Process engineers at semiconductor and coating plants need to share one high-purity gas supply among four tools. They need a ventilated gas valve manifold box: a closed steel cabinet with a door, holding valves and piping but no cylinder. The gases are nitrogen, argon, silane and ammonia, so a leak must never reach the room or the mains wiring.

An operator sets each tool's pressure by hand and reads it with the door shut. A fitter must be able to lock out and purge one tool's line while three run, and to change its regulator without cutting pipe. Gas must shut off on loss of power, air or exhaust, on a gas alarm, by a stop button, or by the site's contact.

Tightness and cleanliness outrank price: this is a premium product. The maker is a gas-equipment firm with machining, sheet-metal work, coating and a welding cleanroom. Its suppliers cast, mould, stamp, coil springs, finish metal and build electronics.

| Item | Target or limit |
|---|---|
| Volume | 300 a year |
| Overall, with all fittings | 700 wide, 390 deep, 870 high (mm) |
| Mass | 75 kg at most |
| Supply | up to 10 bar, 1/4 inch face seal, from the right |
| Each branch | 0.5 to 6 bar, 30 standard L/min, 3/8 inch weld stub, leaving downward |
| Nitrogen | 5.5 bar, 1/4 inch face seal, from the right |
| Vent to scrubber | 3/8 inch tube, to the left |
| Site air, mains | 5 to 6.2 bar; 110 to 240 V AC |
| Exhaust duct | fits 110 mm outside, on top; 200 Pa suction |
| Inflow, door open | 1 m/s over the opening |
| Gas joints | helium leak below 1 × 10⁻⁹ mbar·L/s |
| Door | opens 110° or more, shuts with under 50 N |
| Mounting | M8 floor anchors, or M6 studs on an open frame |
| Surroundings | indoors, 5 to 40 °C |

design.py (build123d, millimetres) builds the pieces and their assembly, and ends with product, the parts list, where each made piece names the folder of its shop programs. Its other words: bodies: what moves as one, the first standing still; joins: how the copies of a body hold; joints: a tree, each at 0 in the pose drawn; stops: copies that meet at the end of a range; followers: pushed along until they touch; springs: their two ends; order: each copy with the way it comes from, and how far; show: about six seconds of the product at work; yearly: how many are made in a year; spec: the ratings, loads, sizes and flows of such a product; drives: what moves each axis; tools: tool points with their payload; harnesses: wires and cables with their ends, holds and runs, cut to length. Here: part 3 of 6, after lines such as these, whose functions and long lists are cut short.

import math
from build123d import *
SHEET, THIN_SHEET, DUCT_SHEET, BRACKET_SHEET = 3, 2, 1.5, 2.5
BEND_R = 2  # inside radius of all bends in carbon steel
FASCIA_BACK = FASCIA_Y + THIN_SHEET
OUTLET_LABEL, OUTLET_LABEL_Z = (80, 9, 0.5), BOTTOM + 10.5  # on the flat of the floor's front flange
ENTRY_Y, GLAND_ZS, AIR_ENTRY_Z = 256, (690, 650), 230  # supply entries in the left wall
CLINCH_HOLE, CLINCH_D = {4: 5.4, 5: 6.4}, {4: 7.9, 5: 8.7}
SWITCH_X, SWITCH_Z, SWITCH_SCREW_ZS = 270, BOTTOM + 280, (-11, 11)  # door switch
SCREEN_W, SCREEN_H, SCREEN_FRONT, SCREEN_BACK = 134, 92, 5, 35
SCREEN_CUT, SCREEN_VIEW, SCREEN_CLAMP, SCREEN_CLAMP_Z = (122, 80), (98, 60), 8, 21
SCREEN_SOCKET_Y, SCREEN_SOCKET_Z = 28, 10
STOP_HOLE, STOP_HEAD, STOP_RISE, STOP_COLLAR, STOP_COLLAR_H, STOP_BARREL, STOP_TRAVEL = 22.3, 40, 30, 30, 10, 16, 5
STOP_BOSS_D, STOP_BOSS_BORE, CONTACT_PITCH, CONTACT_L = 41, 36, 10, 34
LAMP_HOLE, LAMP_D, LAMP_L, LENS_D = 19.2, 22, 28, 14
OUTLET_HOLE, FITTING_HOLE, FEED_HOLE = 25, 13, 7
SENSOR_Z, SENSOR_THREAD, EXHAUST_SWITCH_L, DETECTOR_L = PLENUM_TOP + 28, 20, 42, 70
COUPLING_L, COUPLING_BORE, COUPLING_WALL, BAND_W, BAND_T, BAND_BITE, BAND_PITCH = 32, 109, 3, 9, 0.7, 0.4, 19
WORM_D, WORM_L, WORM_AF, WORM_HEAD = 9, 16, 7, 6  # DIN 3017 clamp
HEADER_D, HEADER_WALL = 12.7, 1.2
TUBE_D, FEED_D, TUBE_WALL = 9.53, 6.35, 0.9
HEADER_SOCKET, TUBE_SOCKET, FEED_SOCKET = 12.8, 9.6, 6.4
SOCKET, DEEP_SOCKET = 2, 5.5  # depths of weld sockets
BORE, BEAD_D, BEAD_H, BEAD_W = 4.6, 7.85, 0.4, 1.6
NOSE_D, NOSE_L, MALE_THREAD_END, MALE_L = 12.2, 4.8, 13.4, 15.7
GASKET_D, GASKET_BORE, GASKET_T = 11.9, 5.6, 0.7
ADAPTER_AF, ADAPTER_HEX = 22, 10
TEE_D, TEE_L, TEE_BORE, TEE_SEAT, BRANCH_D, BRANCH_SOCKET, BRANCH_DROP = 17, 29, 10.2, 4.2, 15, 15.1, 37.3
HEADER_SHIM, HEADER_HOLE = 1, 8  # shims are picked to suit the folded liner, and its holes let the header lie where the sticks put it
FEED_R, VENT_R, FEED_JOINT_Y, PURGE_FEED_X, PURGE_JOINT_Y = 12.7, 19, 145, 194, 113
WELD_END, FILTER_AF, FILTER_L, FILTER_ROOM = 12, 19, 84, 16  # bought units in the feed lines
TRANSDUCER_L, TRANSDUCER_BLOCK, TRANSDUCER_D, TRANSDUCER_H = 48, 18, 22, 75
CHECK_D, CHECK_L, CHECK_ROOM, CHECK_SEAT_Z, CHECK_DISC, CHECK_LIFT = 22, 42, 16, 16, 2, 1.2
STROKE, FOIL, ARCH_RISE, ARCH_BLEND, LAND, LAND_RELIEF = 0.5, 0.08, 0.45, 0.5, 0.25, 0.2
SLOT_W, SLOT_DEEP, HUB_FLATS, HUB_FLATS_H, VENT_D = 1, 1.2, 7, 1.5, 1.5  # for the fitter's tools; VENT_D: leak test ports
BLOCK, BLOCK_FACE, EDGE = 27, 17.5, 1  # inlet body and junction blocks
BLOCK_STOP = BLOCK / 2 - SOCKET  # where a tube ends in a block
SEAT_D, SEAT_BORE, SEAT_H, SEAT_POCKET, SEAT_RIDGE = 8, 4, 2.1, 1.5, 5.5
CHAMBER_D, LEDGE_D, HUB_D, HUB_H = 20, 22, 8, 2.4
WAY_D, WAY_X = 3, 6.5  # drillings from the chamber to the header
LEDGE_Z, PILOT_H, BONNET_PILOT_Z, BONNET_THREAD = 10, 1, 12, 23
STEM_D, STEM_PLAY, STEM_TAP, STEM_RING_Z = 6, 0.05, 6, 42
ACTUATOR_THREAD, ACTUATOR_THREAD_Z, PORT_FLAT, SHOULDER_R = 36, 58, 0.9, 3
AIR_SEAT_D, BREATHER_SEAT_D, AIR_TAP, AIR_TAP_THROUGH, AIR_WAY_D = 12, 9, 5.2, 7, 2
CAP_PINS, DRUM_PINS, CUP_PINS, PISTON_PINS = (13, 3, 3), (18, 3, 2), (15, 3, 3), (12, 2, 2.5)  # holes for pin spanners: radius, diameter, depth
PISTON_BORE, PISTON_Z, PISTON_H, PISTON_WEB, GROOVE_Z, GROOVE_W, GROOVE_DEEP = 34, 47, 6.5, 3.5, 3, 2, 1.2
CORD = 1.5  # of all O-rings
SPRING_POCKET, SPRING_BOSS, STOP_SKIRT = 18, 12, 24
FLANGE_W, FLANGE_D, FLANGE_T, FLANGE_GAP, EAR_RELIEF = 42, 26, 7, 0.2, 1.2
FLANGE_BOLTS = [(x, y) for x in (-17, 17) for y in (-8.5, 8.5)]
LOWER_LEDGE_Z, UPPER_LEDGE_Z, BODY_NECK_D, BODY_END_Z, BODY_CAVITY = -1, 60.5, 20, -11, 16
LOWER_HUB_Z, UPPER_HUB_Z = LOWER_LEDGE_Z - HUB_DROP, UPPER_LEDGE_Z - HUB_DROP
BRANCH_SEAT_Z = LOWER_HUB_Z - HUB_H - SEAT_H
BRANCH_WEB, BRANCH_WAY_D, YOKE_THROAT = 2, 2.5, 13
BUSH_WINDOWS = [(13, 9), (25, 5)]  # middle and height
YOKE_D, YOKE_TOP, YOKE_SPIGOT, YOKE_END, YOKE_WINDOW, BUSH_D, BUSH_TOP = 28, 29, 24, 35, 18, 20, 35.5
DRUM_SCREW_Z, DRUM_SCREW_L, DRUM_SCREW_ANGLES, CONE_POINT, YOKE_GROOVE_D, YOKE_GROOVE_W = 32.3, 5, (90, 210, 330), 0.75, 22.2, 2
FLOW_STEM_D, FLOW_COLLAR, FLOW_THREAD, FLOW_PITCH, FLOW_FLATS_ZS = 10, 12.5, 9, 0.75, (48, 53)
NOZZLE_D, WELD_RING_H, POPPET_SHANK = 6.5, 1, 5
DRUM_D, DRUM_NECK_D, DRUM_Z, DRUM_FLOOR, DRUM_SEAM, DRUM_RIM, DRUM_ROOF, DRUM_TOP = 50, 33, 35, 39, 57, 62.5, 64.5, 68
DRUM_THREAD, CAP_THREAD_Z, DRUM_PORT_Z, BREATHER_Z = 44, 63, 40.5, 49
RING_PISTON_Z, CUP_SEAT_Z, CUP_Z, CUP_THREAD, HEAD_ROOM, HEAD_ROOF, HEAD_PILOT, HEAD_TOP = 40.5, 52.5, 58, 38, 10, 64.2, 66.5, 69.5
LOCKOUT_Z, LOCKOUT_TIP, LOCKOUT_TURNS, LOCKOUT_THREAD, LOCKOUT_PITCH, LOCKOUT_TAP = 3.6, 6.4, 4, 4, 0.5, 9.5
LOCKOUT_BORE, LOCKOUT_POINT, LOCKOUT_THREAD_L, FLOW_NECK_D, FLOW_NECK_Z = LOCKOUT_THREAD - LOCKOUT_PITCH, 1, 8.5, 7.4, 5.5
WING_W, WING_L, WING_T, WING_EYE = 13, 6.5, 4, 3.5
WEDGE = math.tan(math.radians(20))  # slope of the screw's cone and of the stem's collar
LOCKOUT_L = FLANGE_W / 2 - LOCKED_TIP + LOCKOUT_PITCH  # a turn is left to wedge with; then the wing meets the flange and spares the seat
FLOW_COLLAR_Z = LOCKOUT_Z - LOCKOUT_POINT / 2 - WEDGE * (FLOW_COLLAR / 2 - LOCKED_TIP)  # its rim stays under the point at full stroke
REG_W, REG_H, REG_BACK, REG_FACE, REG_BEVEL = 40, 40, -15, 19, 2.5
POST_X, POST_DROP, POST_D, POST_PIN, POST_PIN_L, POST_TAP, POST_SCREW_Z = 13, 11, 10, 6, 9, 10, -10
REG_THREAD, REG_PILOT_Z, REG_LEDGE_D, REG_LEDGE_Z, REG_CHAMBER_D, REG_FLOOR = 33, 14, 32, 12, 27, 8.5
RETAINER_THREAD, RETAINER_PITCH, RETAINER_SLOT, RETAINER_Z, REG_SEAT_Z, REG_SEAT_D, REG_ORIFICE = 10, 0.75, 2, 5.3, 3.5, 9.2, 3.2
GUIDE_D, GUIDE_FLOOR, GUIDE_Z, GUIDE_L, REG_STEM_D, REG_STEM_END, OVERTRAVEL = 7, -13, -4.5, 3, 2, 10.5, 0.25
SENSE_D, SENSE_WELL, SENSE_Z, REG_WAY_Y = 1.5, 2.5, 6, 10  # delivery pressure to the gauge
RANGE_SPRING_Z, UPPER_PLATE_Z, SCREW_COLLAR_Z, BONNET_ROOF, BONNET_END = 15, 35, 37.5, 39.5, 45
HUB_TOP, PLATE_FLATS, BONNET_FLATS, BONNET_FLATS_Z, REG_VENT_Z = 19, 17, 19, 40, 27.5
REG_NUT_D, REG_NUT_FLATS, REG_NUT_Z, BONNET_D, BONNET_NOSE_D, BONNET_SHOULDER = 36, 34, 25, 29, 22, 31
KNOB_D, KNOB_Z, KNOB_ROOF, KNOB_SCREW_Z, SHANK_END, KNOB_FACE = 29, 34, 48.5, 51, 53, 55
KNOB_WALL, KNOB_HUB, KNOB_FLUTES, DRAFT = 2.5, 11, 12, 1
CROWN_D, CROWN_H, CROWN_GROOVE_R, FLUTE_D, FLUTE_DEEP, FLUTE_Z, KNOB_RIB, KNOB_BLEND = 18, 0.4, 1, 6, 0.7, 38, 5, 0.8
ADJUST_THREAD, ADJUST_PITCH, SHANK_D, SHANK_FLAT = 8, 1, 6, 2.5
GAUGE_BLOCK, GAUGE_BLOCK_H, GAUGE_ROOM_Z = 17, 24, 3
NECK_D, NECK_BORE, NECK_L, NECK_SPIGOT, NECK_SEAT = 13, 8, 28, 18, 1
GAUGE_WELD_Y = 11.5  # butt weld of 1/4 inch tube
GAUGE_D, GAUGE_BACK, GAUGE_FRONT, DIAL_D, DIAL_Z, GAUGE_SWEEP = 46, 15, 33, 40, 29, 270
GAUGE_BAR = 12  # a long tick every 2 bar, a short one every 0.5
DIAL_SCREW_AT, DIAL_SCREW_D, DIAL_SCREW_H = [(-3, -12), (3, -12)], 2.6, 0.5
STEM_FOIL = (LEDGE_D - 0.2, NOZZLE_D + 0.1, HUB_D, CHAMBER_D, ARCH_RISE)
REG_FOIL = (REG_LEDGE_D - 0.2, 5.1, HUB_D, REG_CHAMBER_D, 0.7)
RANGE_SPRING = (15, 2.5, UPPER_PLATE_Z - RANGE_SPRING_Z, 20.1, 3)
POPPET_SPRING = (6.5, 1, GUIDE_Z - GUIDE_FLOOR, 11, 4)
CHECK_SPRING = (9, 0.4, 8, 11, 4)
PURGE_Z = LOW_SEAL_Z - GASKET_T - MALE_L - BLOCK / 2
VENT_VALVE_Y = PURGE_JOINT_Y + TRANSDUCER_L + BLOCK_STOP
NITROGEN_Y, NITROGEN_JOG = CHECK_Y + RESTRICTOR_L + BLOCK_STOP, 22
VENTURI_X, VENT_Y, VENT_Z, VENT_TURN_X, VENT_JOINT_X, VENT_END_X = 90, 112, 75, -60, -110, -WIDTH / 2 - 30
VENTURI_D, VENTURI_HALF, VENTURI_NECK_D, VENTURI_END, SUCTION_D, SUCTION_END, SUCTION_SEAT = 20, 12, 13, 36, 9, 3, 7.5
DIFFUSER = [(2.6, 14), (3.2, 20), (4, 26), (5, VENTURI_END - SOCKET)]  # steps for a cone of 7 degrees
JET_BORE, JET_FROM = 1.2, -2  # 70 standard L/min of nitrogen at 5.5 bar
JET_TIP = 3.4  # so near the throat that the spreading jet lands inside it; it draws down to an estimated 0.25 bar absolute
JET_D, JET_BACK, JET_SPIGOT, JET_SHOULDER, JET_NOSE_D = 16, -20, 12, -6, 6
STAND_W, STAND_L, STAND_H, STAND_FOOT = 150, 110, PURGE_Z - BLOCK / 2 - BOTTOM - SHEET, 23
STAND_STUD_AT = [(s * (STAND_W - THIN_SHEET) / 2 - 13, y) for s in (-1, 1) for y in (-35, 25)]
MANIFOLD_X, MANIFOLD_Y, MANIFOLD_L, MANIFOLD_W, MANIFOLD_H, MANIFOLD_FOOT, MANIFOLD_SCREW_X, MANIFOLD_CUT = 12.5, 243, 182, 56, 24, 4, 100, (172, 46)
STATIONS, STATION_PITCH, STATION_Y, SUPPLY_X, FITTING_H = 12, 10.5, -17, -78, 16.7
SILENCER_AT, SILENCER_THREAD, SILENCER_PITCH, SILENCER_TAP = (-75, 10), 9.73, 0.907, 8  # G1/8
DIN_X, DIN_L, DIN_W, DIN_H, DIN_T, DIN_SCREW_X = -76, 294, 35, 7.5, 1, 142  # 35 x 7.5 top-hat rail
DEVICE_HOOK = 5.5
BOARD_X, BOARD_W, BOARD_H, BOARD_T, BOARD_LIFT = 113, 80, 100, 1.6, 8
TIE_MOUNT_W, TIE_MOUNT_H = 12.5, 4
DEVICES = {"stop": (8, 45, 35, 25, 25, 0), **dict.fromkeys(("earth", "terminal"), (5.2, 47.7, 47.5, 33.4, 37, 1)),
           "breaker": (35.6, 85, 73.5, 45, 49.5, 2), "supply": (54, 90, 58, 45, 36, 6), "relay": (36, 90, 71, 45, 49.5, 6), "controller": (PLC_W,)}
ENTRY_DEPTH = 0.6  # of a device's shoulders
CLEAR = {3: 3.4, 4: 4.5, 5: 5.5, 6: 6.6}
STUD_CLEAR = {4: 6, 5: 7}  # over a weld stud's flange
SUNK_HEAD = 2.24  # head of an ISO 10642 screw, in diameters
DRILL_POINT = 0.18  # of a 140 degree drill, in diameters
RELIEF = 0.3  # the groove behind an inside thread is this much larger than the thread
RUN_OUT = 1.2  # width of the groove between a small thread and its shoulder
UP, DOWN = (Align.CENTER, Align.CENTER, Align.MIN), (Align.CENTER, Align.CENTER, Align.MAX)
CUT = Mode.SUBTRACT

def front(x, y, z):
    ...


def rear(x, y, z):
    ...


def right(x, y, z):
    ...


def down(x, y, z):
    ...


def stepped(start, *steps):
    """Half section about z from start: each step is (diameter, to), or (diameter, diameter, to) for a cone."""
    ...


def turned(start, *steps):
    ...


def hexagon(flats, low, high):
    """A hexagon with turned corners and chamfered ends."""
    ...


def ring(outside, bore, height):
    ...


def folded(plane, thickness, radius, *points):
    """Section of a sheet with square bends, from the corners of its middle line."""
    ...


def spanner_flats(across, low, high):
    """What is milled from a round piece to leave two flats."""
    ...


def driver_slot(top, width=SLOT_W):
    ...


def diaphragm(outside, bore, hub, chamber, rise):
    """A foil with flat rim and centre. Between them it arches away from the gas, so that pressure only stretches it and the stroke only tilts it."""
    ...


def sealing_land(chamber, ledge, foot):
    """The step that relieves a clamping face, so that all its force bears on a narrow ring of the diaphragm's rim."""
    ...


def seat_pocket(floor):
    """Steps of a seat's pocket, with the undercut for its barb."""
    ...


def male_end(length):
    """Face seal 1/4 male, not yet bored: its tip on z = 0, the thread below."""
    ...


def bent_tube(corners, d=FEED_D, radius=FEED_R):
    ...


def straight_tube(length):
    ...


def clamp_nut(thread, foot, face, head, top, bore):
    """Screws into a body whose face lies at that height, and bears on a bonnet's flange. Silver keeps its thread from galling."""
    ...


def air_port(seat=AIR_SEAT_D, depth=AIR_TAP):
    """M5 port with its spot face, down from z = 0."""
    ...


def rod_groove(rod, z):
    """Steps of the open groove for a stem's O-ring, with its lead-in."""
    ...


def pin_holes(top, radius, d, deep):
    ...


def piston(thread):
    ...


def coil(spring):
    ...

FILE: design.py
def make_venturi_body():
    """The jet crosses the suction chamber and drags its gas into the throat."""
    throat = DIFFUSER[0][0]
    with BuildPart() as body:
        revolve(stepped(-VENTURI_HALF, (VENTURI_D, VENTURI_HALF), (VENTURI_D, VENTURI_NECK_D, VENTURI_HALF + 6), (VENTURI_NECK_D, VENTURI_END)), Axis.Z)
        revolve(stepped(-VENTURI_HALF, (JET_SPIGOT, JET_SHOULDER), (SUCTION_D, SUCTION_END), (SUCTION_D, throat, SUCTION_END + DRILL_POINT * (SUCTION_D - throat)),
                        *DIFFUSER, (TUBE_SOCKET, VENTURI_END)), Axis.Z, mode=CUT)
        with Locations(right(0, 0, 0)):
            add(turned(0, (BORE, SUCTION_SEAT), (FEED_SOCKET, VENTURI_D)), mode=CUT)
    return body.part


def make_venturi_jet():
    with BuildPart() as jet:
        revolve(stepped(JET_BACK, (JET_D, -VENTURI_HALF), (JET_SPIGOT - STEM_PLAY, JET_SHOULDER - 0.2), (JET_NOSE_D, JET_FROM + 1), (JET_NOSE_D, 2 * JET_BORE, JET_TIP)), Axis.Z)
        revolve(stepped(JET_BACK, (FEED_SOCKET, JET_BACK + SOCKET), (WAY_D, JET_FROM), (WAY_D, JET_BORE, JET_FROM + DRILL_POINT * (WAY_D - JET_BORE)), (JET_BORE, JET_TIP)), Axis.Z, mode=CUT)
    return jet.part


def make_nitrogen_tube():
    return straight_tube(PURGE_FEED_X - VENTURI_X - 2 * BLOCK_STOP - CHECK_L)


def make_jet_tube():
    return straight_tube(NITROGEN_Y - BLOCK_STOP - VENT_VALVE_Y + JET_BACK + SOCKET)


def make_suction_tube():
    return straight_tube(PURGE_FEED_X - BLOCK_STOP - CHECK_L - VENTURI_X - SUCTION_SEAT)


VENT_JOINT_Y = VENT_VALVE_Y - VENTURI_END + SOCKET
VENT_WAY = [(0, 0, 0), *[(x - VENTURI_X, y - VENT_JOINT_Y, z - PURGE_Z) for x, y, z in (
    (VENTURI_X, VENT_Y, PURGE_Z), (VENTURI_X, VENT_Y, VENT_Z), (VENT_TURN_X, ENTRY_Y, VENT_Z), (VENT_JOINT_X, ENTRY_Y, VENT_Z))]]


def make_vent_line():
    return bent_tube(VENT_WAY, TUBE_D, VENT_R)


def make_vent_stub():
    """3/8 inch tube stub. It stands out of the left wall far enough for the orbital head that welds on the line to the scrubber."""
    return ring(TUBE_D, TUBE_D - 2 * TUBE_WALL, VENT_JOINT_X - VENT_END_X)


def make_valve_stand():
    half = THIN_SHEET / 2
    side, top = STAND_W / 2 - half, STAND_H - half
    with BuildPart() as stand:
        extrude(folded(Plane.XZ, THIN_SHEET, BEND_R, (-side - STAND_FOOT, half), (-side, half), (-side, top), (side, top), (side, half), (side - STAND_FOOT, half)), STAND_L / 2, both=True)
        with Locations(*[(x, y, THIN_SHEET) for x, y in STAND_STUD_AT]):
            Hole(STUD_CLEAR[5] / 2, THIN_SHEET)
        with Locations(*[STAND.inverse() * at for at in BODY_SCREW_AT]):
            Hole(CLEAR[6] / 2, THIN_SHEET)  # M5, with play for the welded lines
    return stand.part


# ================================================================ coaxial branch valve
def valve_flange(z):
    with BuildSketch(Plane.XY.offset(z)) as outline:
        RectangleRounded(FLANGE_W, FLANGE_D - 1, 4)
        Rectangle(YOKE_WINDOW, FLANGE_D + 2)
        fillet(outline.vertices().filter_by(lambda v: abs(abs(v.X) - YOKE_WINDOW / 2) < 0.01 and abs(v.Y) < FLANGE_D / 2), 1.4)
        with Locations(*FLANGE_BOLTS):
            Circle(CLEAR[3] / 2, mode=CUT)
    return outline.sketch


def make_branch_body():
    """Gas leaves the nozzle over the seat and passes down round it through four drillings."""
    with BuildPart() as body:
        extrude(valve_flange(0), -FLANGE_T)
        with BuildSketch() as ears:  # relieved, so that the screws load only the diaphragm's rim
            Rectangle(2 * FLANGE_W, 2 * FLANGE_D)
            Rectangle(YOKE_WINDOW, 2 * FLANGE_D, mode=CUT)
            Circle(FLANGE_D / 2, mode=CUT)
            fillet(ears.vertices().sort_by_distance((0, 0))[:4], 3.2)
        extrude(amount=-EAR_RELIEF, mode=CUT)
        Cylinder(BODY_NECK_D / 2, -BODY_END_Z, align=DOWN)
        revolve(stepped(BRANCH_SEAT_Z, *seat_pocket(BRANCH_SEAT_Z), (CHAMBER_D, LOWER_LEDGE_Z), (LEDGE_D, 0)), Axis.Z, mode=CUT)
        revolve(stepped(BODY_END_Z, (BODY_CAVITY, BRANCH_SEAT_Z - BRANCH_WEB)), Axis.Z, mode=CUT)
        with PolarLocations(WAY_X, 4, 45):
            Hole(BRANCH_WAY_D / 2)
    return body.part


def make_valve_outlet():
    with BuildPart() as outlet:
        add(hexagon(ADAPTER_AF, -ADAPTER_HEX, 0))
        Cylinder(BODY_CAVITY / 2 - 0.05, 1, align=UP)
        revolve(stepped(-ADAPTER_HEX, (TUBE_SOCKET, SOCKET - ADAPTER_HEX), (BORE, 1)), Axis.Z, mode=CUT)
    return outlet.part


def make_yoke():
    """The drum turns on its spigot until the air port faces the liner; three cone points on the groove's upper flank then draw it down."""
    foot, spigot, flank = LOWER_LEDGE_Z + FOIL, YOKE_SPIGOT - STEM_PLAY, DRUM_SCREW_Z + CONE_POINT / 2
    with BuildPart() as yoke:
        extrude(valve_flange(FLANGE_GAP), FLANGE_T - FLANGE_GAP)
        revolve(stepped(foot, sealing_land(CHAMBER_D, LEDGE_D, foot), (LEDGE_D - 0.1, FLANGE_T), (YOKE_D - 1, YOKE_TOP),
                        (spigot, flank - YOKE_GROOVE_W), (YOKE_GROOVE_D, flank), (YOKE_GROOVE_D, spigot, flank + (spigot - YOKE_GROOVE_D) / 2), (spigot, YOKE_END)), Axis.Z)
        revolve(stepped(foot, (CHAMBER_D, foot + 2 * STROKE), (YOKE_THROAT, FLANGE_T), (BUSH_D, YOKE_END)), Axis.Z, mode=CUT)
        with BuildSketch(Plane.XZ):
            with Locations((0, (FLANGE_T + YOKE_TOP) / 2)):
                RectangleRounded(YOKE_WINDOW, YOKE_WINDOW + 1, 3)
        extrude(amount=YOKE_D, mode=CUT)
        with Locations(right(0, 0, LOCKOUT_Z)):
            add(turned(0, (LOCKOUT_BORE, FLANGE_W / 2 - LOCKOUT_TAP), (LOCKOUT_THREAD, FLANGE_W / 2)), mode=CUT)
    return yoke.part


def make_guide_bush():
    with BuildPart() as bush:
        revolve(stepped(FLANGE_T, (BUSH_D - 0.1, BUSH_TOP)), Axis.Z)
        Hole(FLOW_STEM_D / 2 + 0.025)
        with BuildSketch(Plane.XZ):  # the stem shows through two windows
            for middle, height in BUSH_WINDOWS:
                with Locations((0, middle)):
                    RectangleRounded(8, height, 2)
        extrude(amount=BUSH_D, mode=CUT)
    return bush.part


def make_flow_stem():
    """One tube from end to end, so that the gas meets no thread. Its lower face shuts on the seat, and the lock-out screw wedges its collar."""
    foot, end = LOWER_HUB_Z + FOIL, RING_PISTON_Z + PISTON_H
    with BuildPart() as stem:
        revolve(stepped(LOWER_HUB_Z - HUB_H, (NOZZLE_D, foot), (HUB_D, 1), (FLOW_COLLAR, FLOW_COLLAR_Z), (FLOW_COLLAR, FLOW_NECK_D, FLOW_COLLAR_Z + WEDGE * (FLOW_COLLAR - FLOW_NECK_D) / 2),
                        (FLOW_NECK_D, FLOW_NECK_Z), (FLOW_STEM_D - STEM_PLAY, RING_PISTON_Z), (HUB_D, RING_PISTON_Z + RUN_OUT),
                        (FLOW_THREAD, end - 0.5), (FLOW_THREAD, HUB_D, end), (HUB_D, UPPER_HUB_Z), (NOZZLE_D, UPPER_HUB_Z + HUB_H)), Axis.Z)
        Hole(BORE / 2)
        add(spanner_flats(HUB_FLATS, *FLOW_FLATS_ZS), mode=CUT)  # hold it while the piston is screwed on
    return stem.part


def make_weld_ring():
    """Lies on a diaphragm's inner edge; one pulsed laser seam fuses ring, foil and stem, and is helium tested."""
    return ring(HUB_D, NOZZLE_D + STEM_PLAY, WELD_RING_H)


def make_stem_diaphragm():
    return diaphragm(*STEM_FOIL)


def make_drum():
    with BuildPart() as drum:
        revolve(stepped(YOKE_TOP, (DRUM_NECK_D - 2, DRUM_NECK_D, YOKE_TOP + 1), (DRUM_NECK_D, DRUM_Z), (DRUM_D, DRUM_SEAM),
                        (DRUM_THREAD - 1.4, DRUM_SEAM + 1.5), (DRUM_THREAD, DRUM_RIM - 0.7), (DRUM_THREAD, DRUM_THREAD - 1.4, DRUM_RIM)), Axis.Z)
        fillet(drum.edges().filter_by(GeomType.CIRCLE).group_by(SortBy.RADIUS)[-1].sort_by(Axis.Z)[0], SHOULDER_R)
        revolve(stepped(YOKE_TOP, (YOKE_SPIGOT, BUSH_TOP), *rod_groove(FLOW_STEM_D, BUSH_TOP), (FLOW_STEM_D + 0.1, DRUM_FLOOR),
                        (PISTON_BORE, CUP_SEAT_Z - 1.2), (PISTON_BORE, PISTON_BORE + 0.8, CUP_SEAT_Z), (CUP_THREAD + RELIEF, CUP_SEAT_Z + 1.5), (CUP_THREAD, DRUM_RIM)), Axis.Z, mode=CUT)
        with Locations(*[Rot(0, 0, angle) * right(0, 0, DRUM_SCREW_Z) for angle in DRUM_SCREW_ANGLES]):
            Cylinder(1.5, DRUM_NECK_D, align=UP, mode=CUT)  # M3
        with Locations(rear(0, DRUM_D / 2 - PORT_FLAT, DRUM_PORT_Z)):
            add(air_port(), mode=CUT)
        with Locations(front(0, PORT_FLAT - DRUM_D / 2, BREATHER_Z)):
            add(air_port(BREATHER_SEAT_D), mode=CUT)
        with Locations(rear(0, DRUM_D / 2, DRUM_PORT_Z), front(0, -DRUM_D / 2, BREATHER_Z)):
            Hole(AIR_WAY_D / 2, (DRUM_D - PISTON_BORE) / 2 + 1)
    return drum.part


def make_drum_cap():
    with BuildPart() as cap:
        revolve(stepped(DRUM_SEAM + 0.3, (DRUM_D, DRUM_TOP)), Axis.Z)
        fillet(cap.edges().group_by(Axis.Z)[-1], 3)
        revolve(stepped(DRUM_SEAM, (DRUM_THREAD, CAP_THREAD_Z), (DRUM_THREAD + RELIEF, DRUM_ROOF), (LEDGE_D, DRUM_TOP)), Axis.Z, mode=CUT)  # the seal nut passes its hole
        add(pin_holes(DRUM_TOP, *DRUM_PINS), mode=CUT)
    return cap.part


def make_ring_piston():
    return piston(FLOW_THREAD)


def make_spring_cup():
    """Screwed down on the drum's shoulder, it holds the spring captive and ends the stroke before the upper diaphragm is laid on it."""
    stop, top = RING_PISTON_Z + PISTON_H + STROKE, UPPER_LEDGE_Z + PILOT_H
    with BuildPart() as cup:
        revolve(stepped(stop, (STOP_SKIRT, CUP_SEAT_Z), (CUP_THREAD - 1, CUP_THREAD, CUP_SEAT_Z + 0.5), (CUP_THREAD, DRUM_SEAM), (CUP_THREAD - 1.4, top)), Axis.Z)
        revolve(stepped(stop, (SPRING_POCKET, CUP_Z), (HUB_D + 0.3, UPPER_LEDGE_Z - 2 * STROKE), (CHAMBER_D, UPPER_LEDGE_Z), (LEDGE_D, top)), Axis.Z, mode=CUT)
        add(pin_holes(top, *CUP_PINS), mode=CUT)
    return cup.part


def make_inlet_head():
    foot = UPPER_LEDGE_Z + FOIL
    with BuildPart() as head:
        revolve(stepped(foot, sealing_land(CHAMBER_D, LEDGE_D, foot), (LEDGE_D - 0.1, foot + 1.4), (YOKE_D, DRUM_ROOF), (LEDGE_D - 0.1, HEAD_PILOT), (BRANCH_D, HEAD_TOP)), Axis.Z)
        revolve(stepped(foot, (CHAMBER_D, foot + 2 * STROKE), (HEAD_ROOM, HEAD_ROOF), (BORE, HEAD_TOP - SOCKET), (TUBE_SOCKET, HEAD_TOP)), Axis.Z, mode=CUT)
    return head.part


def lockout_blank():
    pin, lead = LOCKOUT_BORE - 0.04, LOCKOUT_L - LOCKOUT_THREAD_L
    with BuildPart() as blank:
        revolve(stepped(0, (LOCKOUT_POINT, pin, (pin - LOCKOUT_POINT) / 2 / WEDGE), (pin, lead), (pin, LOCKOUT_THREAD, lead + 0.3), (LOCKOUT_THREAD, LOCKOUT_L - RUN_OUT),
                        (LOCKOUT_THREAD - 0.7, LOCKOUT_L), (WING_W / 2, WING_W, LOCKOUT_L + 2), (WING_W, LOCKOUT_L + WING_L)), Axis.Z)
        fillet(blank.edges().group_by(Axis.Z)[-1], 2)
    return blank.part

def make_lockout_screw():
    """Its cone lies on the stem's collar along a line, and drives even an open valve down on the seat. The eye takes the cable of a lock-out tag."""
    with BuildPart() as screw:
        add(lockout_blank())
        with Locations((0, 0, LOCKOUT_L)):
            with GridLocations(0, WING_W + WING_T, 1, 2):
                Box(WING_W, WING_W, WING_L, align=UP, mode=CUT)
        with Locations(front(0, 0, LOCKOUT_L + WING_L / 2)):
            Hole(WING_EYE / 2)
    return screw.part


# ================================================================ regulator
def make_regulator_body():
    with BuildPart() as body:
        with Locations((0, 0, REG_BACK)):
            Box(REG_W, REG_H, REG_FACE - REG_BACK, align=UP)
        chamfer(body.edges().filter_by(Axis.Y), REG_BEVEL)
        revolve(stepped(GUIDE_FLOOR, (GUIDE_D, REG_SEAT_Z), (RETAINER_THREAD - RETAINER_PITCH, RETAINER_Z - 0.5), (RETAINER_THREAD, REG_FLOOR), (REG_CHAMBER_D, REG_LEDGE_Z),
                        (REG_LEDGE_D, REG_LEDGE_Z + PILOT_H), (REG_THREAD + RELIEF, REG_PILOT_Z), (REG_THREAD, REG_FACE)), Axis.Z, mode=CUT)
        with Locations(rear(0, 0, 0)):  # inlet, from above
            add(turned(0, (BORE, REG_H / 2 - NECK_SEAT - SOCKET), (FEED_SOCKET, REG_H / 2 - NECK_SEAT), (NECK_SPIGOT, REG_H / 2)), mode=CUT)
        with Locations(front(0, 0, 0)):  # outlet
            add(turned(REG_WAY_Y - 2.5, (BORE, REG_H / 2 - SOCKET), (HEADER_SOCKET, REG_H / 2)), mode=CUT)
        with Locations((0, -REG_WAY_Y, 0)):
            Cylinder(SEAT_BORE / 2, REG_FLOOR, align=UP, mode=CUT)
        with Locations(rear(0, REG_WAY_Y - 1, SENSE_Z)):
            Cylinder(SENSE_D / 2, REG_H, align=UP, mode=CUT)
        with Locations((0, REG_WAY_Y, SENSE_Z - 1)):
            Cylinder(SENSE_WELL / 2, REG_FLOOR, align=UP, mode=CUT)
        for x in (-POST_X, POST_X):  # it slides on two posts, and M4 set screws from below hold it
            with Locations((x, -POST_DROP, REG_BACK)):
                Cylinder(POST_PIN / 2, POST_PIN_L + 1, align=UP, mode=CUT)
            with Locations(front(x, -POST_DROP, POST_SCREW_Z)):
                Cylinder(2, REG_H, align=UP, mode=CUT)
    return body.part


def make_regulator_outlet():
    with BuildPart() as outlet:
        add(male_end(MALE_L))
        add(hexagon(ADAPTER_AF, -MALE_L - ADAPTER_HEX, -MALE_L))
        revolve(stepped(-MALE_L - ADAPTER_HEX, (HEADER_D, -MALE_L - ADAPTER_HEX - SOCKET)), Axis.Z)
        Hole(BORE / 2)
    return outlet.part


def make_feed_tube():
    return straight_tube(NECK_SEAT + NECK_L + GAUGE_BLOCK_H)


def make_gauge_neck():
    """The gap round the feed tube leads delivery pressure up to the gauge."""
    with BuildPart() as neck:
        revolve(stepped(-NECK_SEAT, (NECK_SPIGOT - 0.1, 0), (NECK_D, NECK_L + NECK_SEAT)), Axis.Z)
        add(hexagon(ADAPTER_AF, 0, ADAPTER_HEX))
        revolve(stepped(-NECK_SEAT, (BRANCH_D, 1), (NECK_BORE, NECK_L + NECK_SEAT)), Axis.Z, mode=CUT)
    return neck.part


def make_gauge_block():
    """The gauge is set upright and laser welded to its stub, last of all seams."""
    top = GAUGE_BLOCK_H / 2
    with BuildPart() as block:
        Box(GAUGE_BLOCK, GAUGE_BLOCK, GAUGE_BLOCK_H)
        fillet(block.edges().filter_by(Axis.Z).group_by(Axis.Y)[-1], 8)
        with Locations(front(0, 0, 0)):
            Cylinder(FEED_D / 2, GAUGE_WELD_Y, align=UP)
            Cylinder(BORE / 2, GAUGE_WELD_Y, align=UP, mode=CUT)
        revolve(stepped(-top, (NECK_D + 0.1, NECK_SEAT - top), (NECK_BORE, GAUGE_ROOM_Z), (FEED_SOCKET, top - SOCKET), (TUBE_SOCKET, top)), Axis.Z, mode=CUT)
    return block.part


def make_regulator_seat():
    with BuildPart() as seat:
        revolve(stepped(REG_SEAT_Z, (REG_SEAT_D, RETAINER_Z)), Axis.Z)
        revolve(stepped(REG_SEAT_Z, (REG_ORIFICE + 0.6, REG_ORIFICE, REG_SEAT_Z + 0.3), (REG_ORIFICE, RETAINER_Z)), Axis.Z, mode=CUT)
    return seat.part


def make_seat_retainer():
    with BuildPart() as retainer:
        revolve(stepped(RETAINER_Z, (RETAINER_THREAD - 1, RETAINER_THREAD, RETAINER_Z + 0.5), (RETAINER_THREAD, REG_FLOOR)), Axis.Z)
        Hole(SEAT_BORE / 2)
        add(driver_slot(REG_FLOOR, RETAINER_SLOT), mode=CUT)  # it also passes the gas at full lift
    return retainer.part


def make_regulator_poppet():
    """The hub only pushes it, so that the seat bears no more than its spring and the inlet pressure."""
    with BuildPart() as poppet:
        revolve(stepped(GUIDE_Z - 2, (3.8, GUIDE_Z), (GUIDE_D - 0.08, GUIDE_Z + GUIDE_L), (5, REG_SEAT_Z - 0.6), (5, REG_STEM_D, REG_SEAT_Z + 0.9), (REG_STEM_D, REG_STEM_END - 0.3), (REG_STEM_D, REG_STEM_D - 0.6, REG_STEM_END)), Axis.Z)
        with Locations((0, 0, GUIDE_Z)):
            with PolarLocations(GUIDE_D / 2, 4):
                Box(1.2, GUIDE_D, GUIDE_L, align=UP, mode=CUT)  # four flats vent the guide
    return poppet.part


def make_diaphragm_hub():
    foot = REG_FLOOR + STROKE
    with BuildPart() as hub:
        revolve(stepped(foot, (HUB_D - 2, HUB_D, foot + 1), (HUB_D, REG_LEDGE_Z), (4, REG_LEDGE_Z + RUN_OUT), (5, HUB_TOP - 0.5), (5, 4, HUB_TOP)), Axis.Z)
        revolve(stepped(foot, (REG_STEM_D + 0.1, REG_STEM_END)), Axis.Z, mode=CUT)
        add(driver_slot(HUB_TOP), mode=CUT)
    return hub.part


def make_regulator_diaphragm():
    return diaphragm(*REG_FOIL)


def make_lower_spring_plate():
    foot = REG_LEDGE_Z + FOIL
    with BuildPart() as plate:
        revolve(stepped(foot, (HUB_D, foot + REG_FOIL[-1] + STROKE), (SPRING_POCKET, RANGE_SPRING_Z), (9.5, RANGE_SPRING_Z + 3)), Axis.Z)
        Hole(2.5, KNOB_FACE)  # M5
        add(spanner_flats(PLATE_FLATS, foot, RANGE_SPRING_Z), mode=CUT)
    return plate.part


def make_upper_spring_plate():
    with BuildPart() as plate:
        revolve(stepped(UPPER_PLATE_Z - 2, (9.5, UPPER_PLATE_Z), (RANGE_SPRING[0] + 0.8, SCREW_COLLAR_Z)), Axis.Z)
    return plate.part


def make_range_spring():
    return coil(RANGE_SPRING)


def make_poppet_spring():
    return coil(POPPET_SPRING)


def make_regulator_bonnet():
    """Is held still by its flats while the nut clamps it. Its step backs the spring plate when trapped gas lifts the diaphragm."""
    foot = REG_LEDGE_Z + FOIL
    with BuildPart() as bonnet:
        revolve(stepped(foot, sealing_land(REG_CHAMBER_D, REG_LEDGE_D, foot), (REG_LEDGE_D - 0.1, REG_PILOT_Z),
                        (BONNET_D, BONNET_SHOULDER - 1), (BONNET_D, BONNET_D - 2, BONNET_SHOULDER), (BONNET_NOSE_D, BONNET_END)), Axis.Z)
        revolve(stepped(foot, (REG_CHAMBER_D, foot + 1), (SPRING_POCKET + 0.2, RANGE_SPRING_Z + OVERTRAVEL), (RANGE_SPRING[0] + 1, BONNET_ROOF), (ADJUST_THREAD, BONNET_END)), Axis.Z, mode=CUT)
        add(spanner_flats(BONNET_FLATS, BONNET_FLATS_Z, BONNET_END), mode=CUT)
        with Locations(front(0, 0, REG_VENT_Z)):
            Cylinder(VENT_D / 2, BONNET_D, align=UP, mode=CUT)  # vent
    return bonnet.part


def make_regulator_nut():
    with BuildPart() as nut:
        add(clamp_nut(REG_THREAD, REG_PILOT_Z, REG_FACE, REG_NUT_D, REG_NUT_Z, BONNET_D + 0.1))
        add(spanner_flats(REG_NUT_FLATS, REG_FACE, REG_NUT_Z), mode=CUT)
    return nut.part


def make_adjusting_screw():
    """Its collar stops under the bonnet's roof when the knob is backed out."""
    with BuildPart() as screw:
        revolve(stepped(SCREW_COLLAR_Z, (12, BONNET_ROOF), (ADJUST_THREAD - 1.4, BONNET_ROOF + 1.5), (ADJUST_THREAD, KNOB_ROOF - 0.5), (ADJUST_THREAD, ADJUST_THREAD - 1, KNOB_ROOF), (SHANK_D - 0.05, SHANK_END)), Axis.Z)
        with Locations((0, -SHANK_FLAT, KNOB_ROOF + 0.5)):
            Box(SHANK_D, 2, SHANK_D, align=(Align.CENTER, Align.MAX, Align.MIN), mode=CUT)
    return screw.part


def knob_moulding():
    slope, ceiling = math.tan(math.radians(DRAFT)), KNOB_FACE - KNOB_WALL
    room = BONNET_NOSE_D + 0.6
    with BuildPart() as flute:
        revolve(stepped(FLUTE_Z, (FLUTE_D, FLUTE_D + 2 * slope * (KNOB_FACE - FLUTE_Z), KNOB_FACE)), Axis.Z)
        fillet(flute.edges().group_by(Axis.Z)[0], FLUTE_D / 3)
    with BuildPart() as core:  # leaves a hub, and a rib for the set screw
        revolve(stepped(KNOB_Z, (room + 2 * slope * (ceiling - KNOB_Z), room, ceiling)), Axis.Z)
        with BuildSketch(Plane.XY.offset(ceiling)) as hub:
            Circle(KNOB_HUB / 2)
            Rectangle(KNOB_RIB, room, align=(Align.CENTER, Align.MAX))
            fillet(hub.vertices().sort_by_distance((0, -KNOB_HUB / 2))[:2], 2 * KNOB_BLEND)
        extrude(amount=KNOB_ROOF - ceiling, taper=DRAFT, mode=CUT)
        fillet(core.edges().group_by(Axis.Z)[-1], KNOB_BLEND)
    with BuildPart() as moulding:
        revolve(stepped(KNOB_Z, (KNOB_D, KNOB_D - 2 * slope * (KNOB_FACE - KNOB_Z), KNOB_FACE)), Axis.Z)
        fillet(moulding.edges().group_by(Axis.Z)[-1], 3)
        with Locations((0, 0, KNOB_FACE - CROWN_H + CROWN_GROOVE_R)):
            Torus(CROWN_D / 2, CROWN_GROOVE_R, mode=CUT)  # sets off the crown
        with PolarLocations((KNOB_D + FLUTE_D) / 2 - FLUTE_DEEP, KNOB_FLUTES, 180 / KNOB_FLUTES):
            add(flute.part, mode=CUT)
        add(core.part, mode=CUT)
        revolve(stepped(KNOB_ROOF, (SHANK_D, SHANK_END + KNOB_BLEND / 2)), Axis.Z, mode=CUT)
        fillet(moulding.edges(Select.LAST).sort_by(Axis.Z)[-1], KNOB_BLEND / 2)
    return moulding.part


def make_regulator_knob():
    with BuildPart() as knob:
        add(knob_moulding())
        with Locations(front(0, 0, KNOB_SCREW_Z)):
            Cylinder(1.5, KNOB_D, align=UP, mode=CUT)  # M3
    return knob.part


# ================================================================ standard parts
def key_socket(flats, top, deep):
    with BuildPart() as socket:
        with BuildSketch(Plane.XY.offset(top)):
            RegularPolygon(flats / 2, 6, major_radius=False)
        extrude(amount=-deep)
    return socket.part


def make_cap_screw(d, length):
    head, key = {3: (5.5, 2.5), 4: (7, 3), 5: (8.5, 4)}[d]
    with BuildPart() as screw:
        revolve(stepped(-length, (0.76 * d, d, 0.12 * d - length), (d, 0), (head, 0.9 * d), (head, head - 0.2 * d, d)), Axis.Z)
        add(key_socket(key, d, 0.55 * d), mode=CUT)
    return screw.part


def make_button_screw(d, length):
    head, key = {3: (5.7, 2), 4: (7.6, 2.5), 5: (9.5, 3), 6: (10.5, 4)}[d]
    with BuildPart() as screw:
        revolve(stepped(-length, (0.76 * d, d, 0.12 * d - length), (d, 0), (head, 0.08 * d), (head, 0.9 * head, 0.22 * d), (0.9 * head, 0.47 * head, 0.55 * d)), Axis.Z)
        add(key_socket(key, 0.55 * d, 0.35 * d), mode=CUT)
    return screw.part


def make_countersunk_screw(d, length):
    with BuildPart() as screw:
        revolve(stepped(-length, (0.8 * d, d, 0.1 * d - length), (d, -0.62 * d), (d, SUNK_HEAD * d, 0)), Axis.Z)
        add(key_socket(2 * d / 3, 0, 0.4 * d), mode=CUT)
    return screw.part


def make_set_screw(d, length):
    with BuildPart() as screw:
        revolve(stepped(-length, (0.8 * d, d, 0.1 * d - length), (d, 0)), Axis.Z)
        add(key_socket(d / 2, 0, 0.39 * length), mode=CUT)
    return screw.part


def make_cone_set_screw(d, length):
    with BuildPart() as screw:
        revolve(stepped(-length, (CONE_POINT, d, (d - CONE_POINT) / 2 - length), (d, 0)), Axis.Z)
        add(key_socket(d / 2, 0, 0.39 * length), mode=CUT)
    return screw.part


def make_nut(d, flats, height):
    with BuildPart() as nut:
        add(hexagon(flats, 0, height))
        Hole(d / 2)
    return nut.part


def make_flange_nut(d):
    flats, flange, height = {4: (7, 10, 4.5), 5: (8, 11.8, 5)}[d]
    with BuildPart() as nut:
        add(hexagon(flats, 0, height))
        Cylinder(flange / 2, 1, align=UP)
        revolve(stepped(0, (d + 1.7, 0.3), (d + 1.7, d, 0.9), (d, height)), Axis.Z, mode=CUT)
    return nut.part


def make_clinch_nut(d=5):
    with BuildPart() as nut:
        revolve(stepped(-0.9, (CLINCH_HOLE[d], 0), (CLINCH_D[d], 2)), Axis.Z)
        Hole(d / 2)
    return nut.part


def make_weld_stud(d, length):
    return turned(0, (d + 1.5, 1), (d, length))


def make_o_ring(bore):
    with BuildPart() as o_ring:
        Torus((bore + CORD) / 2, CORD / 2)
    return o_ring.part


def make_cam_washer():
    return ring(7, 3.2, 0.5)


def make_duct_sleeve():
    """Stretched over spigot and collar."""
    return ring(COUPLING_BORE + 2 * COUPLING_WALL, COUPLING_BORE, COUPLING_L)


def make_hose_clamp():
    """Drawn tight; the worm's head points along y."""
    inside = COUPLING_BORE / 2 + COUPLING_WALL - BAND_BITE
    with BuildPart() as clamp:
        Cylinder(inside + BAND_T, BAND_W)
        with Locations((inside + BAND_BITE, 0)):
            Box(WORM_D / 2, WORM_L, BAND_W + 2 * BAND_T, align=(Align.MIN, Align.CENTER, Align.CENTER))
        with Locations(rear(inside + BAND_T + WORM_D / 2, 0, 0)):
            Cylinder(WORM_D / 2, WORM_L)
            add(hexagon(WORM_AF, WORM_L / 2, WORM_L / 2 + WORM_HEAD) - driver_slot(WORM_L / 2 + WORM_HEAD))
        Hole(inside)
    return clamp.part


def make_dust_ring():
    return ring(LEDGE_D, BRANCH_D, DRUM_TOP - HEAD_PILOT)


def make_seal_gasket():
    return ring(GASKET_D, GASKET_BORE, GASKET_T)


def make_board_standoff():
    return ring(4.2, 3, BOARD_LIFT)


def make_header_shim():
    return ring(12, 6.1, HEADER_SHIM)


def grommet(sheet):
    """Its skin stays shut until the site's line is pushed through."""
    with BuildPart() as form:
        revolve(stepped(-sheet - 1.5, (OUTLET_HOLE + 2, -sheet), (OUTLET_HOLE, 0), (OUTLET_HOLE + 4, OUTLET_HOLE + 2, 1.5)), Axis.Z)
        revolve(stepped(-sheet - 1.5, (OUTLET_HOLE - 6, 0.7)), Axis.Z, mode=CUT)
    return form.part


def make_outlet_label():
    with BuildPart() as label:
        Box(*OUTLET_LABEL, align=UP)
    return label.part


def make_outlet_grommet():
    return grommet(THIN_SHEET)


def make_floor_grommet():
    return grommet(SHEET)


# ================================================================ bought units
def make_inlet_filter():
    """A face seal 1/4 male at each end; the site's line meets the outer one. How a spanner reaches both nuts beside the control box has to be worked out."""
    with BuildPart() as housing:
        add(hexagon(FILTER_AF, MALE_L, FILTER_L - MALE_L))
        with Locations(down(0, 0, 0), Pos(0, 0, FILTER_L)):
            add(male_end(MALE_L))
        revolve(stepped(MALE_L + 4, (FILTER_ROOM, FILTER_L - MALE_L - 4)), Axis.Z, mode=CUT)
        Hole(BORE / 2)
    return housing.part


def make_pressure_transducer():
    """The gas runs through along x, under the measuring cell."""
    with BuildPart() as transducer:
        Box(TRANSDUCER_BLOCK, TRANSDUCER_BLOCK, TRANSDUCER_BLOCK)
        chamfer(transducer.edges(), EDGE)
        revolve(stepped(0, (TRANSDUCER_BLOCK - 2, 14), (TRANSDUCER_BLOCK - 2, TRANSDUCER_D, 17), (TRANSDUCER_D, TRANSDUCER_H - 12), (TRANSDUCER_D, 12, TRANSDUCER_H - 9), (10, TRANSDUCER_H)), Axis.Z)
        with Locations(right(0, 0, 0)):
            Cylinder(FEED_D / 2, TRANSDUCER_L)
            Hole(FEED_D / 2 - TUBE_WALL)
    return transducer.part


def make_check_valve_body():
    """The flow runs along z."""
    stop = CHECK_SEAT_Z + CHECK_DISC + CHECK_LIFT
    with BuildPart() as body:
        revolve(stepped(0, (FEED_D, WELD_END), (CHECK_D, CHECK_L - WELD_END), (FEED_D, CHECK_L)), Axis.Z)
        chamfer(body.edges().filter_by(GeomType.CIRCLE).group_by(SortBy.RADIUS)[-1], 1.5)
        revolve(stepped(CHECK_SEAT_Z, (CHECK_ROOM, stop), (CHECK_ROOM - 1, CHECK_SEAT_Z + CHECK_DISC + CHECK_SPRING[2])), Axis.Z, mode=CUT)
        Hole(FEED_D / 2 - TUBE_WALL)
    return body.part


def make_check_valve_disc():
    """Its corners guide it, and the gas passes its flats."""
    with BuildPart() as disc:
        with BuildSketch():
            Circle(CHECK_ROOM / 2 - STEM_PLAY)
            Rectangle(11.5, 11.5, mode=Mode.INTERSECT)
        extrude(amount=CHECK_DISC)
    return disc.part


def make_check_valve_spring():
    return coil(CHECK_SPRING)


def make_gauge_stem():
    with BuildPart() as stem:
        revolve(stepped(GAUGE_WELD_Y, (FEED_D, GAUGE_BACK - 0.5), (12, GAUGE_BACK)), Axis.Z)
        revolve(stepped(GAUGE_WELD_Y, (BORE, GAUGE_BACK - 1)), Axis.Z, mode=CUT)
    return stem.part


def make_gauge_case():
    with BuildPart() as case:
        revolve(stepped(GAUGE_BACK, (GAUGE_D, GAUGE_FRONT)), Axis.Z)
        fillet(case.edges().filter_by(GeomType.CIRCLE), 1.5)
        revolve(stepped(DIAL_Z - 0.6, (DIAL_D, GAUGE_FRONT)), Axis.Z, mode=CUT)
        with Locations(*DIAL_SCREW_AT):  # the heads of the movement's screws look through the dial
            add(turned(DIAL_Z - 0.6, (DIAL_SCREW_D, DIAL_Z), (DIAL_SCREW_D, DIAL_SCREW_D - 2 * DIAL_SCREW_H, DIAL_Z + DIAL_SCREW_H)))
    return case.part


def make_gauge_dial():
    with BuildPart() as dial:
        revolve(stepped(DIAL_Z - 0.6, (DIAL_D, DIAL_Z)), Axis.Z)
        with BuildSketch(Plane.XY.offset(DIAL_Z)):
            with PolarLocations(DIAL_D / 2 - 4.5, GAUGE_BAR // 2 + 1, 90 - GAUGE_SWEEP / 2, GAUGE_SWEEP, endpoint=True):
                Rectangle(6, 0.6)
            with PolarLocations(DIAL_D / 2 - 2.5, 2 * GAUGE_BAR + 1, 90 - GAUGE_SWEEP / 2, GAUGE_SWEEP, endpoint=True):
                Rectangle(2, 0.3)
        extrude(amount=-0.3, mode=CUT)
        Hole(0.8, GAUGE_FRONT)
        with Locations(*DIAL_SCREW_AT):
            Hole(DIAL_SCREW_D / 2, GAUGE_FRONT)
    return dial.part


def make_gauge_pointer():
    with BuildPart() as pointer:
        with BuildSketch(Plane.XY.offset(DIAL_Z + 0.8)):
            Polygon((-9, -1.6), (-2, -0.8), (17, -0.2), (17, 0.2), (-2, 0.8), (-9, 1.6), align=None, rotation=90 + GAUGE_SWEEP / 2)
            Circle(2.2)
        extrude(amount=0.5)
        revolve(stepped(DIAL_Z - 0.6, (1.5, DIAL_Z + 0.8)), Axis.Z)
    return pointer.part


def make_gauge_lens():
    return turned(GAUGE_FRONT - 2, (DIAL_D, GAUGE_FRONT - 0.5))


def make_air_fitting():
    with BuildPart() as fitting:
        revolve(stepped(-4, (4, 5, -3.5), (5, 0), (9.6, 14.5), (6, 15.6), (8, FITTING_H)), Axis.Z)
        add(hexagon(10, 0, 4))
        revolve(stepped(-4, (2.5, 1.7), (4.2, FITTING_H)), Axis.Z, mode=CUT)
    return fitting.part


def make_breather():
    with BuildPart() as breather:
        revolve(stepped(-4, (4, 5, -3.5), (5, 0), (8.5, 1.6), (8.5, 7.5, 2.1)), Axis.Z)
        add(key_socket(2.5, 2.1, 2))
        Hole(1)
    return breather.part


def make_screen_housing():
    with BuildPart() as housing:
        with BuildSketch():
            RectangleRounded(SCREEN_W, SCREEN_H, 3)
        extrude(amount=SCREEN_FRONT)
        chamfer(housing.edges().group_by(Axis.Z)[-1], 1)
        with BuildSketch():
            RectangleRounded(SCREEN_CUT[0] - 1, SCREEN_CUT[1] - 1, 3)
        extrude(amount=-SCREEN_BACK)
        with Locations((0, 0, SCREEN_FRONT)):
            Box(*SCREEN_VIEW, 2, align=DOWN, mode=CUT)
        with Locations((0.5 - SCREEN_CUT[0] / 2, 0, -SCREEN_SOCKET_Y)):
            with GridLocations(0, 2 * SCREEN_SOCKET_Z, 1, 2):
                Box(13, 9, 11.4, mode=CUT)  # sockets for supply and data
        for inset, length, start in ((0, 6.5, 3.5), (1.4, 9.7, 3.5)):  # windows and undercuts for the clamps
            with Locations((0, 0, -FASCIA_BACK - start)):
                with GridLocations(SCREEN_CUT[0] - 4 - inset, 2 * SCREEN_CLAMP_Z, 2, 2):
                    Box(3 - inset, SCREEN_CLAMP + 0.2, length, align=DOWN, mode=CUT)
    return housing.part


def make_screen_glass():
    with BuildPart() as glass:
        with Locations((0, 0, SCREEN_FRONT - 2)):
            Box(SCREEN_VIEW[0] - 0.2, SCREEN_VIEW[1] - 0.2, 1, align=UP)
    return glass.part


def make_screen_clamp():
    """Hooks into the side of the housing; its screw bears on the fascia at z = 0."""
    side = -SCREEN_CLAMP / 2
    with BuildPart() as clamp:
        with BuildSketch(Plane.XZ):
            Polygon((side, 5), (-side, 5), (-side, 13), (side, 13), (side, 10), (side - 1.5, 10), (side - 1.5, 13), (side - 2.8, 13), (side - 2.8, 7), (side, 7), align=None)
        extrude(amount=SCREEN_CLAMP / 2, both=True)
        Hole(2, SCREEN_BACK)  # M4
    return clamp.part


def make_stop_body():
    with BuildPart() as body:
        revolve(stepped(-STOP_BARREL, (22, 0), (STOP_COLLAR, STOP_COLLAR_H)), Axis.Z)
        fillet(body.edges().group_by(Axis.Z)[-1], 1.2)
        revolve(stepped(1, (18.1, STOP_COLLAR_H)), Axis.Z, mode=CUT)
    return body.part


def make_stop_head():
    with BuildPart() as head:
        revolve(stepped(1 + STOP_TRAVEL, (18, STOP_COLLAR_H + STOP_TRAVEL), (26, STOP_HEAD, STOP_RISE - 11), (STOP_HEAD, STOP_RISE)), Axis.Z)
        fillet(head.edges().group_by(Axis.Z)[-1], 5)
    return head.part


def make_stop_nut():
    with BuildPart() as nut:
        add(ring(29, 22, 6))
        with PolarLocations(14.5, 12):
            Hole(1.4)
    return nut.part


def make_stop_contacts():
    with BuildPart() as contacts:
        Box(29.5, 29.5, 6, align=UP)
        with GridLocations(CONTACT_PITCH, 0, 2, 1):
            Box(CONTACT_PITCH - 0.3, 38, CONTACT_L, align=UP)
        with Locations((0, 0, CONTACT_L)):
            with GridLocations(CONTACT_PITCH, CONTACT_PITCH, 2, 2):
                Hole(1.75, 8)  # wire entries
    return contacts.part


def make_lamp_bezel():
    with BuildPart() as bezel:
        revolve(stepped(-LAMP_L, (19, 0), (LAMP_D, 1.5), (LAMP_D, LAMP_D - 1.4, 2.2)), Axis.Z)
        revolve(stepped(-2, (LENS_D, 2.2)), Axis.Z, mode=CUT)
    return bezel.part


def make_lamp_lens():
    with BuildPart() as lens:
        revolve(stepped(-2, (LENS_D, 4.2)), Axis.Z)
        fillet(lens.edges().group_by(Axis.Z)[-1], 1.9)
    return lens.part


def make_door_switch():
    with BuildPart() as switch:
        Box(10, 30, 14, align=UP)
        with Locations(*[down(0, v, 0) for v in SWITCH_SCREW_ZS]):
            Hole(1.5, 7)
    return switch.part


def make_cable_gland(thread, cable):
    flats = thread + 3
    with BuildPart() as body:
        revolve(stepped(-9, (thread, 0), (flats - 1, 17), (flats - 1, thread - 4, 23)), Axis.Z)
        add(hexagon(flats, 0, 5.5))
        add(hexagon(flats, 6.5, 15))
        revolve(stepped(-9, (thread - 5, 12), (cable, 23)), Axis.Z, mode=CUT)  # its seal is drawn shut on the cable or tube
    return body.part


def make_tie_mount():
    with BuildPart() as mount:
        Box(TIE_MOUNT_W, TIE_MOUNT_W, 1.3, align=UP)
        Box(7, 4, TIE_MOUNT_H, align=UP)
        with Locations((0, 0, 1.3)):
            Box(4, 4, 1.7, align=UP, mode=CUT)
    return mount.part


def make_air_bulkhead():
    with BuildPart() as body:
        revolve(stepped(-22, (11, -19), (16, 0), (13, 10), (11, 13)), Axis.Z)
        add(hexagon(19, 0, 5))
        revolve(stepped(-22, (6.1, -7), (4, -2), (6.1, 13)), Axis.Z, mode=CUT)
    return body.part


def make_exhaust_switch():
    with BuildPart() as switch:
        revolve(stepped(-14, (SENSOR_THREAD, 0), (30, 6), (50, EXHAUST_SWITCH_L)), Axis.Z)
        revolve(stepped(-14, (4, 0)), Axis.Z, mode=CUT)
    return switch.part


def make_gas_detector():
    with BuildPart() as detector:
        revolve(stepped(-20, (16, -14), (SENSOR_THREAD, 0), (30, 6), (42, DETECTOR_L)), Axis.Z)
    return detector.part


def make_pilot_manifold():
    """A row of 3/2 solenoid valves on a base that seals a cut-out in the control box: the coils stand inside, all ports face out below."""
    with BuildPart() as manifold:
        Box(2 * MANIFOLD_SCREW_X + 14, 20, MANIFOLD_FOOT, align=UP)
        Box(MANIFOLD_L, MANIFOLD_W, MANIFOLD_H, align=UP)
        with Locations((0, 0, MANIFOLD_H)):
            with GridLocations(STATION_PITCH, 0, STATIONS, 1):
                Box(10, 36, 26, align=UP)
        with Locations(down(0, STATION_Y, 0)):
            with GridLocations(STATION_PITCH, 0, STATIONS, 1):
                Hole(2.1, 12)
        with Locations(down(SUPPLY_X, STATION_Y, 0)):
            Hole(3.1, 14)
        with Locations(down(*SILENCER_AT, 0)):
            Hole(SILENCER_THREAD / 2, SILENCER_TAP)
        with Locations((-SUPPLY_X, 0, MANIFOLD_H)):
            Box(8, 25, 6.5, align=DOWN, mode=CUT)  # D-sub 15
        with GridLocations(2 * MANIFOLD_SCREW_X, 0, 2, 1):
            Hole(CLEAR[4] / 2)
    return manifold.part


def make_silencer():
    with BuildPart() as silencer:
        revolve(stepped(-6, (SILENCER_THREAD - 1, SILENCER_THREAD, -5.5), (SILENCER_THREAD, 0), (11, 8, 18)), Axis.Z)
        add(hexagon(13, 0, 4))
        revolve(stepped(-6, (5, 15)), Axis.Z, mode=CUT)
    return silencer.part


def make_din_rail():
    half = DIN_T / 2
    with BuildPart() as rail:
        extrude(folded(Plane.YZ, DIN_T, 0.5, (-DIN_W / 2, DIN_H - half), (-13, DIN_H - half), (-13, half), (13, half), (13, DIN_H - half), (DIN_W / 2, DIN_H - half)), DIN_L / 2, both=True)
        with GridLocations(2 * DIN_SCREW_X, 0, 2, 1):
            Hole(CLEAR[4] / 2)
    return rail.part


def make_rail_device(width, height, deep, nose, shoulder, poles):
    """A case that clips on the 35 mm rail, with its wire entries above and below."""
    with BuildPart() as device:
        Box(width, height, shoulder, align=UP)
        Box(width, nose, deep, align=UP)
        Box(width, DIN_W - 3, DEVICE_HOOK, align=UP, mode=CUT)
        with Locations((0, 0, DEVICE_HOOK)):
            Box(width, DIN_W + 0.2, DIN_T + 0.2, align=DOWN, mode=CUT)
        if poles:
            with Locations((0, 0, ENTRY_DEPTH * shoulder)):
                with GridLocations(width / poles, height, poles, 2):
                    Box(3.5, 16, 5, mode=CUT)
            with Locations((0, 0, shoulder)):
                with GridLocations(width / poles, height - 7, poles, 2):
                    Hole(1.6, 3)  # terminal screws
    return device.part


def make_circuit_breaker():
    width, _, deep = DEVICES["breaker"][:3]
    with BuildPart() as breaker:
        add(make_rail_device(*DEVICES["breaker"]))
        with BuildSketch(Plane.YZ):
            Polygon((6, deep), (-6, deep + 5), (-9, deep + 3), (-5, deep), align=None)  # its lever, switched on
        extrude(amount=width / 2 - 3, both=True)
    return breaker.part
